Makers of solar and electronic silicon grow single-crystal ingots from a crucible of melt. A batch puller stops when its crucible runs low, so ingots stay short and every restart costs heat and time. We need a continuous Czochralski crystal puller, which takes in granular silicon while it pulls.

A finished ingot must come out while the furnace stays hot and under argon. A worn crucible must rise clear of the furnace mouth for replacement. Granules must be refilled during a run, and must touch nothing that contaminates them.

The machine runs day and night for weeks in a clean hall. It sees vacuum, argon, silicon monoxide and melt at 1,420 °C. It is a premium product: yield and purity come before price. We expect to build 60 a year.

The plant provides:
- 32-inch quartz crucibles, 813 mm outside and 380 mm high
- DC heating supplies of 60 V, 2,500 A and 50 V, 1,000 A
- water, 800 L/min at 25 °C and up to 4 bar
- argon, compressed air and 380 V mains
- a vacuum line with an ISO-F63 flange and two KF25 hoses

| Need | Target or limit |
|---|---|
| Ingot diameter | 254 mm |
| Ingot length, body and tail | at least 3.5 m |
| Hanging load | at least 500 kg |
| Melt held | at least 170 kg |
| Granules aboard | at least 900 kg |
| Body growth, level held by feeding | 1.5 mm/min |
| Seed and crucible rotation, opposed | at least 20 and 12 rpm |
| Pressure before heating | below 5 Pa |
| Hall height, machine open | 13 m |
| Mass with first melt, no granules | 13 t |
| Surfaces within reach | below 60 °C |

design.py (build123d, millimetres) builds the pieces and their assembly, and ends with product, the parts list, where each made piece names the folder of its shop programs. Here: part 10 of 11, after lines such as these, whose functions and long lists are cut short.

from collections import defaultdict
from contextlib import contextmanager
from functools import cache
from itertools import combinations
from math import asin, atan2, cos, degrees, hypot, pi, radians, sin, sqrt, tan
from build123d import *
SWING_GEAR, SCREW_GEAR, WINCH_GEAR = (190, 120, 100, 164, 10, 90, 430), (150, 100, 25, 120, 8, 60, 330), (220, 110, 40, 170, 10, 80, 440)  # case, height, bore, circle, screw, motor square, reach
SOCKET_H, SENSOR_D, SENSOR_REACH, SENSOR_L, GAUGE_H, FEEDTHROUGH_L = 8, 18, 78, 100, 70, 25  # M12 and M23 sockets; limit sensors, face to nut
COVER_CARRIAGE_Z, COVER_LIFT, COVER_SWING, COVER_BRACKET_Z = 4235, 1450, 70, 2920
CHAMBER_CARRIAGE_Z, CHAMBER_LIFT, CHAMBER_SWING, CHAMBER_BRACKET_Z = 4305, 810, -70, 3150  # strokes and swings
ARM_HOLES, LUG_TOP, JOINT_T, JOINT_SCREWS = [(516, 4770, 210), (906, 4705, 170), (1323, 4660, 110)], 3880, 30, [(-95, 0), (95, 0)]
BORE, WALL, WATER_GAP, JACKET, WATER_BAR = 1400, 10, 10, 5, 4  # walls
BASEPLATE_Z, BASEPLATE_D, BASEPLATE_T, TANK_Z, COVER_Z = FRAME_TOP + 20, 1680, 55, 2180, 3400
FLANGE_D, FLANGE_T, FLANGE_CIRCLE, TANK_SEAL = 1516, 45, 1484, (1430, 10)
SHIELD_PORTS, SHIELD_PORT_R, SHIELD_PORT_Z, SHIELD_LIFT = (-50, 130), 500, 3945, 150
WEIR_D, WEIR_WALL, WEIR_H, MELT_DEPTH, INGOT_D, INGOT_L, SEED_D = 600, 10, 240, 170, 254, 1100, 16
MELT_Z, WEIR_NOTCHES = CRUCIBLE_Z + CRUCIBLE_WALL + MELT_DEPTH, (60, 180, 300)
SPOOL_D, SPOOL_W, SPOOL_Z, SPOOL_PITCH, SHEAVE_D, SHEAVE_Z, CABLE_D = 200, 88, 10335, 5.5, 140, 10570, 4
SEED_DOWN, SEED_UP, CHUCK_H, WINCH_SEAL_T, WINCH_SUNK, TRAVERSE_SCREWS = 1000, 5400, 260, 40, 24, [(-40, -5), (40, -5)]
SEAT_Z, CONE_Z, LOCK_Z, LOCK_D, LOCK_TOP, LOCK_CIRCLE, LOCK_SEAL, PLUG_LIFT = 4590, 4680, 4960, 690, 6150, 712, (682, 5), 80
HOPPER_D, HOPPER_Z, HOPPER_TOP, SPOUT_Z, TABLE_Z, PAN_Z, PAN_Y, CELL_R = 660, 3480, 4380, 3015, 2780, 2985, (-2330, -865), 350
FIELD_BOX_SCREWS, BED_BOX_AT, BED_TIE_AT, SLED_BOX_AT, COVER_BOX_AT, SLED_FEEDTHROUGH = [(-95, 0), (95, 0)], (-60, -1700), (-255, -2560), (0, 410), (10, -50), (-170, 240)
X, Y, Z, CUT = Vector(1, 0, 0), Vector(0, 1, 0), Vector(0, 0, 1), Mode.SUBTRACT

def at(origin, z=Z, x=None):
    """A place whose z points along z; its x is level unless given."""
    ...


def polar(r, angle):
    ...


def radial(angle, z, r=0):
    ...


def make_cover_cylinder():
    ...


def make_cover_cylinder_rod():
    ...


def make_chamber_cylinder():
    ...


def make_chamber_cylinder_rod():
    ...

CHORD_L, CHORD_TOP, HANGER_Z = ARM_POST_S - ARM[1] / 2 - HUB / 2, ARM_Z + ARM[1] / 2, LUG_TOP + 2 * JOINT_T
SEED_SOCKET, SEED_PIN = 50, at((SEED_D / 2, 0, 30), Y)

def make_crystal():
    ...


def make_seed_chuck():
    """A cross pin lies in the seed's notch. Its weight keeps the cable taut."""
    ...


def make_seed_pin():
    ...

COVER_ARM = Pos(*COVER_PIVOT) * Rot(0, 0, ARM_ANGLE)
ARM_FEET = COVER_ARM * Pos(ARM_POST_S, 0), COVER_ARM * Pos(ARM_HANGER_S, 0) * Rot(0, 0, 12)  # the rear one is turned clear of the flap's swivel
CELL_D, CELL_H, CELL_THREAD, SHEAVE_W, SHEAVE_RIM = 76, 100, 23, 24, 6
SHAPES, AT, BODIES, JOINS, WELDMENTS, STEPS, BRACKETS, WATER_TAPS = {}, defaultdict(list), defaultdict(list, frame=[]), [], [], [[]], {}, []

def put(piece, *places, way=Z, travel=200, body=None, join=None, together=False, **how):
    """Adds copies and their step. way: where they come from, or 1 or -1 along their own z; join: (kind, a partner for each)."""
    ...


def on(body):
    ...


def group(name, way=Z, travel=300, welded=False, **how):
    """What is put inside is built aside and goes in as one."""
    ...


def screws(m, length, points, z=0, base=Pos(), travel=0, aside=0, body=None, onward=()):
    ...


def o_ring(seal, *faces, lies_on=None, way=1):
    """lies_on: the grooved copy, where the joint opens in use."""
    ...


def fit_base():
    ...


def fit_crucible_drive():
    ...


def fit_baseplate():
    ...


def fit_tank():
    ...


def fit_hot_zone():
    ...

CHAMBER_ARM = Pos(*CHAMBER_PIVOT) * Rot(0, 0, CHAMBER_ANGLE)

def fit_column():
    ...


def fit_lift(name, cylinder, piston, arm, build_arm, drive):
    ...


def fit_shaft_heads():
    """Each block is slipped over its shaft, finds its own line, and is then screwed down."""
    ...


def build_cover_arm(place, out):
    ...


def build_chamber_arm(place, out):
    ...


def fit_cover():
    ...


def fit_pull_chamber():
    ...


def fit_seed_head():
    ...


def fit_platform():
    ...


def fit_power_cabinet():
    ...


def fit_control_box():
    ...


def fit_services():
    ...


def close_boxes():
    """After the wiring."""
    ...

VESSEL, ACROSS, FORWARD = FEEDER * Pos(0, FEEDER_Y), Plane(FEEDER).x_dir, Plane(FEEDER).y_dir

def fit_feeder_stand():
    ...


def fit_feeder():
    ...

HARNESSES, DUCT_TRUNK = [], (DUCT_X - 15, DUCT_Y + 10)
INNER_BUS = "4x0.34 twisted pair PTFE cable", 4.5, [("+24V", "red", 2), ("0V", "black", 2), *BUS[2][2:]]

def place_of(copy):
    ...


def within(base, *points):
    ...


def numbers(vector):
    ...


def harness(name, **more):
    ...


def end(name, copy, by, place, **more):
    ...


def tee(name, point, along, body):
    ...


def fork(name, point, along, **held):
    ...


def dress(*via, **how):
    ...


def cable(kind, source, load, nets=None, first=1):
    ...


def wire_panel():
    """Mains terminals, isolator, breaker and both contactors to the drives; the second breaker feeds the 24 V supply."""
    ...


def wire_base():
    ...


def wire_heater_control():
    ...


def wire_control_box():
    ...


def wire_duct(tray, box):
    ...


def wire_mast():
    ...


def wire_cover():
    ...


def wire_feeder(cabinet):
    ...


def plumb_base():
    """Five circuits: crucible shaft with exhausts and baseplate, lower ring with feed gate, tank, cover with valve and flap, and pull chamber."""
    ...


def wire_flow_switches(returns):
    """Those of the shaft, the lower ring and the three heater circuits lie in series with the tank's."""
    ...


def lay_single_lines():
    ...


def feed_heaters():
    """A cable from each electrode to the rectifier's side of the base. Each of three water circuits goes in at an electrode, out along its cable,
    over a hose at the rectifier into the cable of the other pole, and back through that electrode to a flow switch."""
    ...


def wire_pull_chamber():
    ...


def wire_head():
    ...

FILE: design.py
def wire_vacuum():
    """Load cells and vibrator, from the inner pins of the feedthroughs."""
    inner = lambda k: end("feedthrough", f"Feedthrough-{k}", "solder", at((0, 0, -FEEDTHROUGH_L), -Z), pitch=1, after=f"Feedthrough-{k}")
    harness("Crystal cell", after="@weighing sheave")
    cable(INNER_BUS, inner(1), dress("feedthrough", (35, 62, 10410), (35, 62, 10660), (30, 140, 10695), (0, 140, 10695), end("cell", "Crystal load cell-1", "lead", at((0, CELL_D / 2, 16), Y))))
    harness("Hopper", after="@hopper with vibrator")
    wall = lambda z, *bearings: within(VESSEL, *[(*polar(CELL_R + 8, a), z) for a in bearings])
    splice = dress(inner(2), tee("bus splice", *within(VESSEL, (*SLED_FEEDTHROUGH, 2780)), Z, "feeder"))
    low = dress(splice, fork("table", *within(VESSEL, (*SLED_FEEDTHROUGH, 2840)), Z))
    high = dress(low, *within(VESSEL, (*SLED_FEEDTHROUGH, 3210)), *wall(3300, 125), fork("cells", *wall(4220, 125), Z))
    loads = [dress(low, *within(VESSEL, (*SLED_FEEDTHROUGH, 2905), (-190, 75, 2905)), end("vibrator", "Vibrator-1", "lead", at((-40, 75, 110), -X)))]
    for k, (bearing, step) in enumerate(((30, -15), (150, 15), (270, 15)), 1):
        cell = end(f"cell {k}", f"Hopper load cell-{k}", "lead", radial(bearing - 6 * step, 10, 15))
        loads.append(dress(high, *wall(4280, *range(125, bearing - step, step)), *wall(HOPPER_TOP - 15, bearing - 0.7 * step), cell))
    for node in ("feedthrough", *loads):
        cable(INNER_BUS, node, splice)


def wire_machine(after):
    wire_panel()
    harness("Machine")
    cabinet, tray = wire_base()
    wire_duct(tray, wire_control_box())
    wire_mast()
    wire_cover()
    wire_feeder(cabinet)
    wire_flow_switches(plumb_base())
    wire_heater_control()
    lay_single_lines()
    feed_heaters()
    wire_pull_chamber()
    wire_head()
    wire_vacuum()
    for laid in HARNESSES:
        laid.setdefault("after", after)


# ======== The whole machine

CHUCK_Z = MELT_Z + INGOT_L - SEED_SOCKET


def fit_machine():
    fit_base()
    fit_crucible_drive()
    fit_baseplate()
    fit_tank()
    fit_hot_zone()
    o_ring(TANK_SEAL, Pos(0, 0, COVER_Z), lies_on="Grooved tank flange-2")
    with on("cover"):
        fit_cover()
    with on("seed"), group("seed", travel=1900):
        chuck = put(make_seed_chuck, Pos(0, 0, CHUCK_Z))
        put(make_crystal, Pos(0, 0, MELT_Z), way=-Z)
        put(make_seed_pin, Pos(0, 0, CHUCK_Z) * SEED_PIN * Pos(0, 0, -20), way=1, join=("press", chuck))
    fit_column()
    fit_lift("cover", make_cover_cylinder, make_cover_cylinder_rod, COVER_ARM, build_cover_arm, Pos())
    for foot in ARM_FEET:
        screws(20, 60, JOINT_SCREWS, HANGER_Z, foot, body="cover")
    fit_lift("chamber", make_chamber_cylinder, make_chamber_cylinder_rod, CHAMBER_ARM, build_chamber_arm, Pos(0, 0, SWING_GEAR[1]) * Rot(0, 180, 0))
    fit_shaft_heads()
    with on("chamber"):
        fit_pull_chamber()
        fit_seed_head()
    fit_power_cabinet()
    fit_control_box()
    fit_services()
    fit_feeder_stand()
    fit_feeder()
    last = STEPS[0][-1]["put"][0]
    close_boxes()
    fit_platform()
    wire_machine(last)


def copies(name):
    return [place * SHAPES[name]() for place in AT[name]]


def touch(a, b):
    return any(q.is_inside(v, 0.1) for p, q in ((a, b), (b, a)) for v in p.vertices()[:8]) or a.distance_to(b) < 0.1


def seams():
    """In a weldment, all pieces that touch on more than an edge are welded, but for the baffle and the jacket over it."""
    for members in WELDMENTS:
        solids = {c: AT[name][int(k) - 1] * SHAPES[name]().solid() for c in members for name, k in [c.rsplit("-", 1)]}
        boxes = {c: s.bounding_box(optimal=False) for c, s in solids.items()}
        for a, b in combinations(members, 2):
            gaps = sorted(map(max, boxes[a].min - boxes[b].max, boxes[b].min - boxes[a].max))
            if gaps[2] < 0.1 and gaps[1] < -1 and (a, b) != ("Tank baffle-1", "Tank jacket-1") and touch(solids[a], solids[b]):
                yield [b, a, "weld"]


def joint(name, kind, parent, child, place, axis=Z, span=None, **more):
    return {"name": name, "type": kind, "on": parent, "moves": child, "at": list(place.position), "axis": list(axis), **({"range": span} if span else {}), **more}


def port(copy, name, z):
    """A mating face at z on a copy's own axis."""
    face = Plane(place_of(copy) * Pos(0, 0, z))
    return [copy, name, list(face.origin), list(face.z_dir)]


def cooling(inlet, outlet):
    """Through a jacket or channel, between the mouths of two ports."""
    return {"of": "water", "bar": WATER_BAR, "in": numbers(*within(inlet, (0, 0, -5))), "out": numbers(*within(outlet, (0, 0, -5))), "bore": 6}


def drive(name, case, output, rated, peak, speed, brake=False):
    return {"joint": name, "by": [case, output], "rated": rated, "peak": peak, "speed": speed, "brake": brake}


CABLE_A_DEGREE = pi * SPOOL_D / 360
WOUND_UP, PAID_OUT = int(-SEED_UP / CABLE_A_DEGREE), int(SEED_DOWN / CABLE_A_DEGREE)
SEED_RAISED = {"winch": WOUND_UP}  # the furnace opens in this order
CHAMBER_RAISED = SEED_RAISED | {"chamber lift": CHAMBER_LIFT}
CHAMBER_ASIDE = CHAMBER_RAISED | {"chamber swing": CHAMBER_SWING}
COVER_RAISED = CHAMBER_ASIDE | {"cover lift": COVER_LIFT}
STROKES = [("cover lift", COVER_LIFT, "Cover cylinder-1", "Cover cylinder rod-1"), ("chamber lift", CHAMBER_LIFT, "Chamber cylinder-1", "Chamber cylinder rod-1"),
           ("shield lift", SHIELD_LIFT, "Shield lift case-1", "Shield lift rod-1"), ("lock plug", PLUG_LIFT, "Plug cylinder-1", "Plug cylinder rod-1")]
VACUUM_WALLS = [f"{piece}-1" for piece in ("Baseplate", "Ring shell", "Tank shell", "Inner dome", "Valve shell", "Chamber foot", "Chamber shell", "Extension shell", "Head housing", "Feeder drum", "Feeder shell", "Lock shell")]

if __name__ == "__main__":
    fit_machine()
    assembly = Compound(children=[
        *copies("Shaft bellows"),  # Shaft bellows
        *copies("Feed bellows"),  # Feed bellows
        *copies("Levelling wedge"),  # Levelling wedge
        *copies("Foot plate"),  # Foot plate
        *copies("Base leg"),  # Base leg
        *copies("Side rail"),  # Side rail
        *copies("Cross rail"),  # Cross rail
        *copies("Outrigger"),  # Outrigger
        *copies("Stand cross rail"),  # Stand cross rail
        *copies("Side brace"),  # Side brace
        *copies("Front brace"),  # Front brace
        *copies("Knee brace"),  # Knee brace
        *copies("Top cross beam"),  # Top cross beam
        *copies("Top side beam"),  # Top side beam
        *copies("Baseplate pad"),  # Baseplate pad
        *copies("Sole plate"),  # Sole plate
        *copies("Cabinet bar"),  # Cabinet bar
        *copies("Supply bracket"),  # Supply bracket
        *copies("Return bracket"),  # Return bracket
        *copies("Cable tray"),  # Cable tray
        *copies("Cable bracket"),  # Cable bracket
        *copies("Screw M20x60"),  # Screw M20x60
        *copies("Slide foot"),  # Slide foot
        *copies("Slide upright"),  # Slide upright
        *copies("Slide gusset"),  # Slide gusset
        *copies("Screw M16x70"),  # Screw M16x70
        *copies("Limit sensor"),  # Limit sensor
        *copies("Slide rail"),  # Slide rail
        *copies("Screw M8x35"),  # Screw M8x35
        *copies("Slide rail block"),  # Slide rail block
        *copies("Screw bearing cup"),  # Screw bearing cup
        *copies("Screw bearing cone"),  # Screw bearing cone
        *copies("Buffer"),  # Buffer
        *copies("Saddle plate"),  # Saddle plate
        *copies("Saddle shelf"),  # Saddle shelf
        *copies("Lead nut"),  # Lead nut
        *copies("Lift screw"),  # Lift screw
        *copies("Slide head"),  # Slide head
        *copies("Screw M12x50"),  # Screw M12x50
        *copies("Key 8x7x50"),  # Key 8x7x50
        *copies("Screw drive case"),  # Screw drive case
        *copies("Screw drive motor"),  # Screw drive motor
        *copies("Screw drive output"),  # Screw drive output
        *copies("Screw M8x120"),  # Screw M8x120
        *copies("Crucible seal case"),  # Crucible seal case
        *copies("Crucible seal sleeve"),  # Crucible seal sleeve
        *copies("Crucible motor case"),  # Crucible motor case
        *copies("Crucible motor shaft"),  # Crucible motor shaft
        *copies("Screw M10x40"),  # Screw M10x40
        *copies("Crucible shaft"),  # Crucible shaft
        *copies("Shaft water tube"),  # Shaft water tube
        *copies("Crucible pulley"),  # Crucible pulley
        *copies("Shaft nut"),  # Shaft nut
        *copies("Union rotor"),  # Union rotor
        *copies("Union case"),  # Union case
        *copies("Crucible motor pulley"),  # Crucible motor pulley
        *copies("Crucible belt"),  # Crucible belt
        *copies("Belt guard"),  # Belt guard
        *copies("Standoff"),  # Standoff
        *copies("Screw M8x20"),  # Screw M8x20
        *copies("Screw M5x12"),  # Screw M5x12
        *copies("Bellows flange"),  # Bellows flange
        *copies("Seal 180x5"),  # Seal 180x5
        *copies("Baseplate"),  # Baseplate
        *copies("Channel lid"),  # Channel lid
        *copies("Threaded socket"),  # Threaded socket
        *copies("Kf25 port"),  # Kf25 port
        *copies("Kf25 ring"),  # Kf25 ring
        *copies("Vacuum gauge"),  # Vacuum gauge
        *copies("Kf25 band"),  # Kf25 band
        *copies("Seal 115x5"),  # Seal 115x5
        *copies("Trap shell"),  # Trap shell
        *copies("Front exhaust pipe"),  # Front exhaust pipe
        *copies("Rear exhaust pipe"),  # Rear exhaust pipe
        *copies("Exhaust jacket"),  # Exhaust jacket
        *copies("Flange 100"),  # Flange 100
        *copies("Hand port flange"),  # Hand port flange
        *copies("Trap floor"),  # Trap floor
        *copies("Port tube"),  # Port tube
        *copies("Flange 63"),  # Flange 63
        *copies("Trap lid"),  # Trap lid
        *copies("Gauge pipe"),  # Gauge pipe
        *copies("Exhaust gauge"),  # Exhaust gauge
        *copies("Relief valve"),  # Relief valve
        *copies("Centring ring 63"),  # Centring ring 63
        *copies("Throttle valve"),  # Throttle valve
        *copies("Foreline"),  # Foreline
        *copies("Foreline loop"),  # Foreline loop
        *copies("Seal 84x5"),  # Seal 84x5
        *copies("Electrode sleeve"),  # Electrode sleeve
        *copies("Electrode"),  # Electrode
        *copies("Dip tube"),  # Dip tube
        *copies("Electrode nut"),  # Electrode nut
        *copies("Screw M12x35"),  # Screw M12x35
        *copies("Seal 1430x10"),  # Seal 1430x10
        *copies("Plain tank flange"),  # Plain tank flange
        *copies("Ring shell"),  # Ring shell
        *copies("Ring jacket"),  # Ring jacket
        *copies("Grooved tank flange"),  # Grooved tank flange
        *copies("Tank guide"),  # Tank guide
        *copies("Tank shell"),  # Tank shell
        *copies("Tank baffle"),  # Tank baffle
        *copies("Tank jacket"),  # Tank jacket
        *copies("Feed nozzle"),  # Feed nozzle
        *copies("Flange 200"),  # Flange 200
        *copies("Pyrometer port"),  # Pyrometer port
        *copies("Seal 55x5"),  # Seal 55x5
        *copies("Pyrometer bezel"),  # Pyrometer bezel
        *copies("Pyrometer"),  # Pyrometer
        *copies("Quartz sleeve"),  # Quartz sleeve
        *copies("Bottom felt"),  # Bottom felt
        *copies("Spill pan"),  # Spill pan
        *copies("Heater post"),  # Heater post
        *copies("Bottom heater"),  # Bottom heater
        *copies("Side heater"),  # Side heater
        *copies("Heater foot"),  # Heater foot
        *copies("Heater bolt"),  # Heater bolt
        *copies("Guard tube"),  # Guard tube
        *copies("Side felt"),  # Side felt
        *copies("Cover plate"),  # Cover plate
        *copies("Top felt"),  # Top felt
        *copies("Pedestal"),  # Pedestal
        *copies("Crucible tray"),  # Crucible tray
        *copies("Support bowl"),  # Support bowl
        *copies("Crucible"),  # Crucible
        *copies("Melt"),  # Melt
        *copies("Weir"),  # Weir
        *copies("Inner dome"),  # Inner dome
        *copies("Front cover lug"),  # Front cover lug
        *copies("Rear cover lug"),  # Rear cover lug
        *copies("Cover neck"),  # Cover neck
        *copies("Neck flange"),  # Neck flange
        *copies("Cover handle"),  # Cover handle
        *copies("Cover outlet pipe"),  # Cover outlet pipe
        *copies("Tapped pad"),  # Tapped pad
        *copies("Water relief valve"),  # Water relief valve
        *copies("Viewport frame"),  # Viewport frame
        *copies("Viewport glass"),  # Viewport glass
        *copies("Shield lift case"),  # Shield lift case
        *copies("Shield lift rod"),  # Shield lift rod
        *copies("Heat shield"),  # Heat shield
        *copies("Shield felt"),  # Shield felt
        *copies("Inner shield"),  # Inner shield
        *copies("Shield ring"),  # Shield ring
        *copies("Chute back"),  # Chute back
        *copies("Chute cheek"),  # Chute cheek
        *copies("Chute floor"),  # Chute floor
        *copies("Chute screw"),  # Chute screw
        *copies("Nut M20"),  # Nut M20
        *copies("Seal 365x5"),  # Seal 365x5
        *copies("Valve seat plate"),  # Valve seat plate
        *copies("Seat channel lid"),  # Seat channel lid
        *copies("Valve shell"),  # Valve shell
        *copies("Valve jacket"),  # Valve jacket
        *copies("Valve top plate"),  # Valve top plate
        *copies("Flap boss"),  # Flap boss
        *copies("Flap"),  # Flap
        *copies("Flap lid"),  # Flap lid
        *copies("Flap lever"),  # Flap lever
        *copies("Flap axle"),  # Flap axle
        *copies("Flap actuator rotor"),  # Flap actuator rotor
        *copies("Flap actuator case"),  # Flap actuator case
        *copies("Flap swivel"),  # Flap swivel
        *copies("Seal 420x5"),  # Seal 420x5
        *copies("Seed chuck"),  # Seed chuck
        *copies("Crystal"),  # Crystal
        *copies("Seed pin"),  # Seed pin
        *copies("Column foot"),  # Column foot
        *copies("Mast"),  # Mast
        *copies("Service duct"),  # Service duct
        *copies("Mast cap"),  # Mast cap
        *copies("Duct cap"),  # Duct cap
        *copies("Lift rail pad"),  # Lift rail pad
        *copies("Cylinder bracket"),  # Cylinder bracket
        *copies("Gusset"),  # Gusset
        *copies("Lift rail"),  # Lift rail
        *copies("Lift rail block"),  # Lift rail block
        *copies("Cover cylinder"),  # Cover cylinder
        *copies("Cover cylinder rod"),  # Cover cylinder rod
        *copies("Carriage plate"),  # Carriage plate
        *copies("Lower lug"),  # Lower lug
        *copies("Upper lug"),  # Upper lug
        *copies("Pivot bush"),  # Pivot bush
        *copies("Grease nipple"),  # Grease nipple
        *copies("Arm hub"),  # Arm hub
        *copies("Arm chord"),  # Arm chord
        *copies("Arm web"),  # Arm web
        *copies("Arm post"),  # Arm post
        *copies("Arm hanger"),  # Arm hanger
        *copies("Arm foot"),  # Arm foot
        *copies("Camera bracket"),  # Camera bracket
        *copies("Pivot shaft"),  # Pivot shaft
        *copies("Hub pin"),  # Hub pin
        *copies("Key 28x16x56"),  # Key 28x16x56
        *copies("Swing drive output"),  # Swing drive output
        *copies("Swing drive case"),  # Swing drive case
        *copies("Swing drive motor"),  # Swing drive motor
        *copies("Upper pivot block"),  # Upper pivot block
        *copies("Steady block"),  # Steady block
        *copies("Screw M10x140"),  # Screw M10x140
        *copies("Chamber rail"),  # Chamber rail
        *copies("Chamber cylinder"),  # Chamber cylinder
        *copies("Chamber cylinder rod"),  # Chamber cylinder rod
        *copies("Beam spacer"),  # Beam spacer
        *copies("Chamber beam"),  # Chamber beam
        *copies("Beam cap"),  # Beam cap
        *copies("Chamber flow switch"),  # Chamber flow switch
        *copies("Chamber foot flange"),  # Chamber foot flange
        *copies("Chamber foot"),  # Chamber foot
        *copies("Door tube"),  # Door tube
        *copies("Door flange"),  # Door flange
        *copies("Chamber shoulder"),  # Chamber shoulder
        *copies("Chamber shell"),  # Chamber shell
        *copies("Chamber jacket"),  # Chamber jacket
        *copies("Plain chamber flange"),  # Plain chamber flange
        *copies("Chamber arm"),  # Chamber arm
        *copies("Stay tube"),  # Stay tube
        *copies("Stay head"),  # Stay head
        *copies("Pipe stay"),  # Pipe stay
        *copies("Return pipe"),  # Return pipe
        *copies("Chamber pump valve"),  # Chamber pump valve
        *copies("Seal 325x5"),  # Seal 325x5
        *copies("Cleaning door"),  # Cleaning door
        *copies("Door lug"),  # Door lug
        *copies("Door pin"),  # Door pin
        *copies("Grooved chamber flange"),  # Grooved chamber flange
        *copies("Extension shell"),  # Extension shell
        *copies("Extension jacket"),  # Extension jacket
        *copies("Hand port tube"),  # Hand port tube
        *copies("Hand port blank"),  # Hand port blank
        *copies("Adapter base"),  # Adapter base
        *copies("Adapter bellows"),  # Adapter bellows
        *copies("Stud M20x220"),  # Stud M20x220
        *copies("Levelling plate"),  # Levelling plate
        *copies("Chamber terminal box"),  # Chamber terminal box
        *copies("Head seal case"),  # Head seal case
        *copies("Head seal rotor"),  # Head seal rotor
        *copies("Motor pillar"),  # Motor pillar
        *copies("Head motor plate"),  # Head motor plate
        *copies("Head motor case"),  # Head motor case
        *copies("Head motor shaft"),  # Head motor shaft
        *copies("Head motor pulley"),  # Head motor pulley
        *copies("Head pulley"),  # Head pulley
        *copies("Head plate"),  # Head plate
        *copies("Head housing"),  # Head housing
        *copies("Cable guide"),  # Cable guide
        *copies("Head belt"),  # Head belt
        *copies("Traverse nut"),  # Traverse nut
        *copies("Spool"),  # Spool
        *copies("Spline nut"),  # Spline nut
        *copies("Vented screw"),  # Vented screw
        *copies("Bearing 6208 outer ring"),  # Bearing 6208 outer ring
        *copies("Bearing 6208 inner ring"),  # Bearing 6208 inner ring
        *copies("Winch shaft"),  # Winch shaft
        *copies("Winch seal"),  # Winch seal
        *copies("Winch drive case"),  # Winch drive case
        *copies("Winch drive output"),  # Winch drive output
        *copies("Head lid seal"),  # Head lid seal
        *copies("Feedthrough"),  # Feedthrough
        *copies("Head lid"),  # Head lid
        *copies("Sheave tower"),  # Sheave tower
        *copies("Tower seal"),  # Tower seal
        *copies("Tower cap"),  # Tower cap
        *copies("Crystal load cell"),  # Crystal load cell
        *copies("Sheave fork"),  # Sheave fork
        *copies("Sheave"),  # Sheave
        *copies("Sheave pin"),  # Sheave pin
        *copies("Field box"),  # Field box
        *copies("Head box"),  # Head box
        *copies("Cable gland"),  # Cable gland
        *copies("Outer dome"),  # Outer dome
        *copies("Power cabinet"),  # Power cabinet
        *copies("Cabinet end"),  # Cabinet end
        *copies("Grommet"),  # Grommet
        *copies("Mains gland"),  # Mains gland
        *copies("Stop button"),  # Stop button
        *copies("Panel nut"),  # Panel nut
        *copies("Mounting plate"),  # Mounting plate
        *copies("Wiring duct"),  # Wiring duct
        *copies("Din rail"),  # Din rail
        *copies("Terminal row"),  # Terminal row
        *copies("Isolator"),  # Isolator
        *copies("Breaker"),  # Breaker
        *copies("Contactor"),  # Contactor
        *copies("Power supply"),  # Power supply
        *copies("Servo drive"),  # Servo drive
        *copies("Control box"),  # Control box
        *copies("Control box end"),  # Control box end
        *copies("Hinge pin half"),  # Hinge pin half
        *copies("Controller"),  # Controller
        *copies("Interlock board"),  # Interlock board
        *copies("Gas box"),  # Gas box
        *copies("Flow controller"),  # Flow controller
        *copies("Argon block"),  # Argon block
        *copies("Argon riser"),  # Argon riser
        *copies("Flow meter"),  # Flow meter
        *copies("Beacon"),  # Beacon
        *copies("Air regulator"),  # Air regulator
        *copies("Accumulator"),  # Accumulator
        *copies("Oil valve block"),  # Oil valve block
        *copies("Pipe bar"),  # Pipe bar
        *copies("Supply manifold"),  # Supply manifold
        *copies("Water valve"),  # Water valve
        *copies("Return manifold"),  # Return manifold
        *copies("Return flow switch"),  # Return flow switch
        *copies("Camera box"),  # Camera box
        *copies("Purge valve"),  # Purge valve
        *copies("Camera"),  # Camera
        *copies("Stand skid"),  # Stand skid
        *copies("Jack plate"),  # Jack plate
        *copies("Stand leg"),  # Stand leg
        *copies("Stand long rail"),  # Stand long rail
        *copies("Stand brace"),  # Stand brace
        *copies("Feeder bed"),  # Feeder bed
        *copies("Bed bar"),  # Bed bar
        *copies("Rail stop"),  # Rail stop
        *copies("Bed rail pad"),  # Bed rail pad
        *copies("Feed bearing block"),  # Feed bearing block
        *copies("Centring ring 200"),  # Centring ring 200
        *copies("Feed gate body"),  # Feed gate body
        *copies("Feed gate actuator"),  # Feed gate actuator
        *copies("Feed gate"),  # Feed gate
        *copies("Feeder sled"),  # Feeder sled
        *copies("Nut bracket"),  # Nut bracket
        *copies("Feeder drum"),  # Feeder drum
        *copies("Spout nozzle"),  # Spout nozzle
        *copies("Nozzle support"),  # Nozzle support
        *copies("Bellows end"),  # Bellows end
        *copies("Sight flange"),  # Sight flange
        *copies("Step ring"),  # Step ring
        *copies("Feeder shell"),  # Feeder shell
        *copies("Cell lug"),  # Cell lug
        *copies("Feeder flange"),  # Feeder flange
        *copies("Drum pump line"),  # Drum pump line
        *copies("Pump block"),  # Pump block
        *copies("Docking collar"),  # Docking collar
        *copies("Dopant doser"),  # Dopant doser
        *copies("Feed screw"),  # Feed screw
        *copies("Hopper load cell"),  # Hopper load cell
        *copies("Hopper cone"),  # Hopper cone
        *copies("Hopper shell"),  # Hopper shell
        *copies("Hopper rim"),  # Hopper rim
        *copies("Table hanger"),  # Table hanger
        *copies("Vibrator table"),  # Vibrator table
        *copies("Hopper liner"),  # Hopper liner
        *copies("Vibrator"),  # Vibrator
        *copies("Feed pan"),  # Feed pan
        *copies("Pan wall"),  # Pan wall
        *copies("Pan clamp"),  # Pan clamp
        *copies("Sight frame"),  # Sight frame
        *copies("Sight glass"),  # Sight glass
        *copies("Seal 748x5"),  # Seal 748x5
        *copies("Feeder lid"),  # Feeder lid
        *copies("Feeder neck"),  # Feeder neck
        *copies("Plug seat"),  # Plug seat
        *copies("Lock cone"),  # Lock cone
        *copies("Lock shell"),  # Lock shell
        *copies("Lock flange"),  # Lock flange
        *copies("Lock liner"),  # Lock liner
        *copies("Seal 682x5"),  # Seal 682x5
        *copies("Lock lid"),  # Lock lid
        *copies("Plug cylinder"),  # Plug cylinder
        *copies("Plug cylinder rod"),  # Plug cylinder rod
        *copies("Plug stem"),  # Plug stem
        *copies("Lock plug"),  # Lock plug
        *copies("Cylinder hood"),  # Cylinder hood
        *copies("Lock pump line"),  # Lock pump line
        *copies("Line flange"),  # Line flange
        *copies("Lock vent valve"),  # Lock vent valve
        *copies("Pump valve"),  # Pump valve
        *copies("Terminal boot"),  # Terminal boot
        *copies("Cabinet cover"),  # Cabinet cover
        *copies("Cabinet door"),  # Cabinet door
        *copies("Cabinet gasket"),  # Cabinet gasket
        *copies("Isolator handle"),  # Isolator handle
        *copies("Mains lamp"),  # Mains lamp
        *copies("Control door"),  # Control door
        *copies("Hinge socket half"),  # Hinge socket half
        *copies("Door latch"),  # Door latch
        *copies("Latch tongue"),  # Latch tongue
        *copies("Gas box cover"),  # Gas box cover
        *copies("Head box cover"),  # Head box cover
        *copies("Camera box cover"),  # Camera box cover
        *copies("Post foot"),  # Post foot
        *copies("Platform post"),  # Platform post
        *copies("Front strut"),  # Front strut
        *copies("Side strut"),  # Side strut
        *copies("Deck bearer"),  # Deck bearer
        *copies("Long platform rail"),  # Long platform rail
        *copies("Short platform rail"),  # Short platform rail
        *copies("Deck"),  # Deck
        *copies("Railing post"),  # Railing post
        *copies("Long knee rail"),  # Long knee rail
        *copies("Short knee rail"),  # Short knee rail
        *copies("Ladder stile"),  # Ladder stile
        *copies("Rung"),  # Rung
        *copies("Cage hoop"),  # Cage hoop
        *copies("Cage bar"),  # Cage bar
        *copies("Top hoop"),  # Top hoop
        *copies("Ladder tie"),  # Ladder tie
    ])
    product = {
        "name": "Continuous Czochralski crystal puller",
        "yearly": 60,
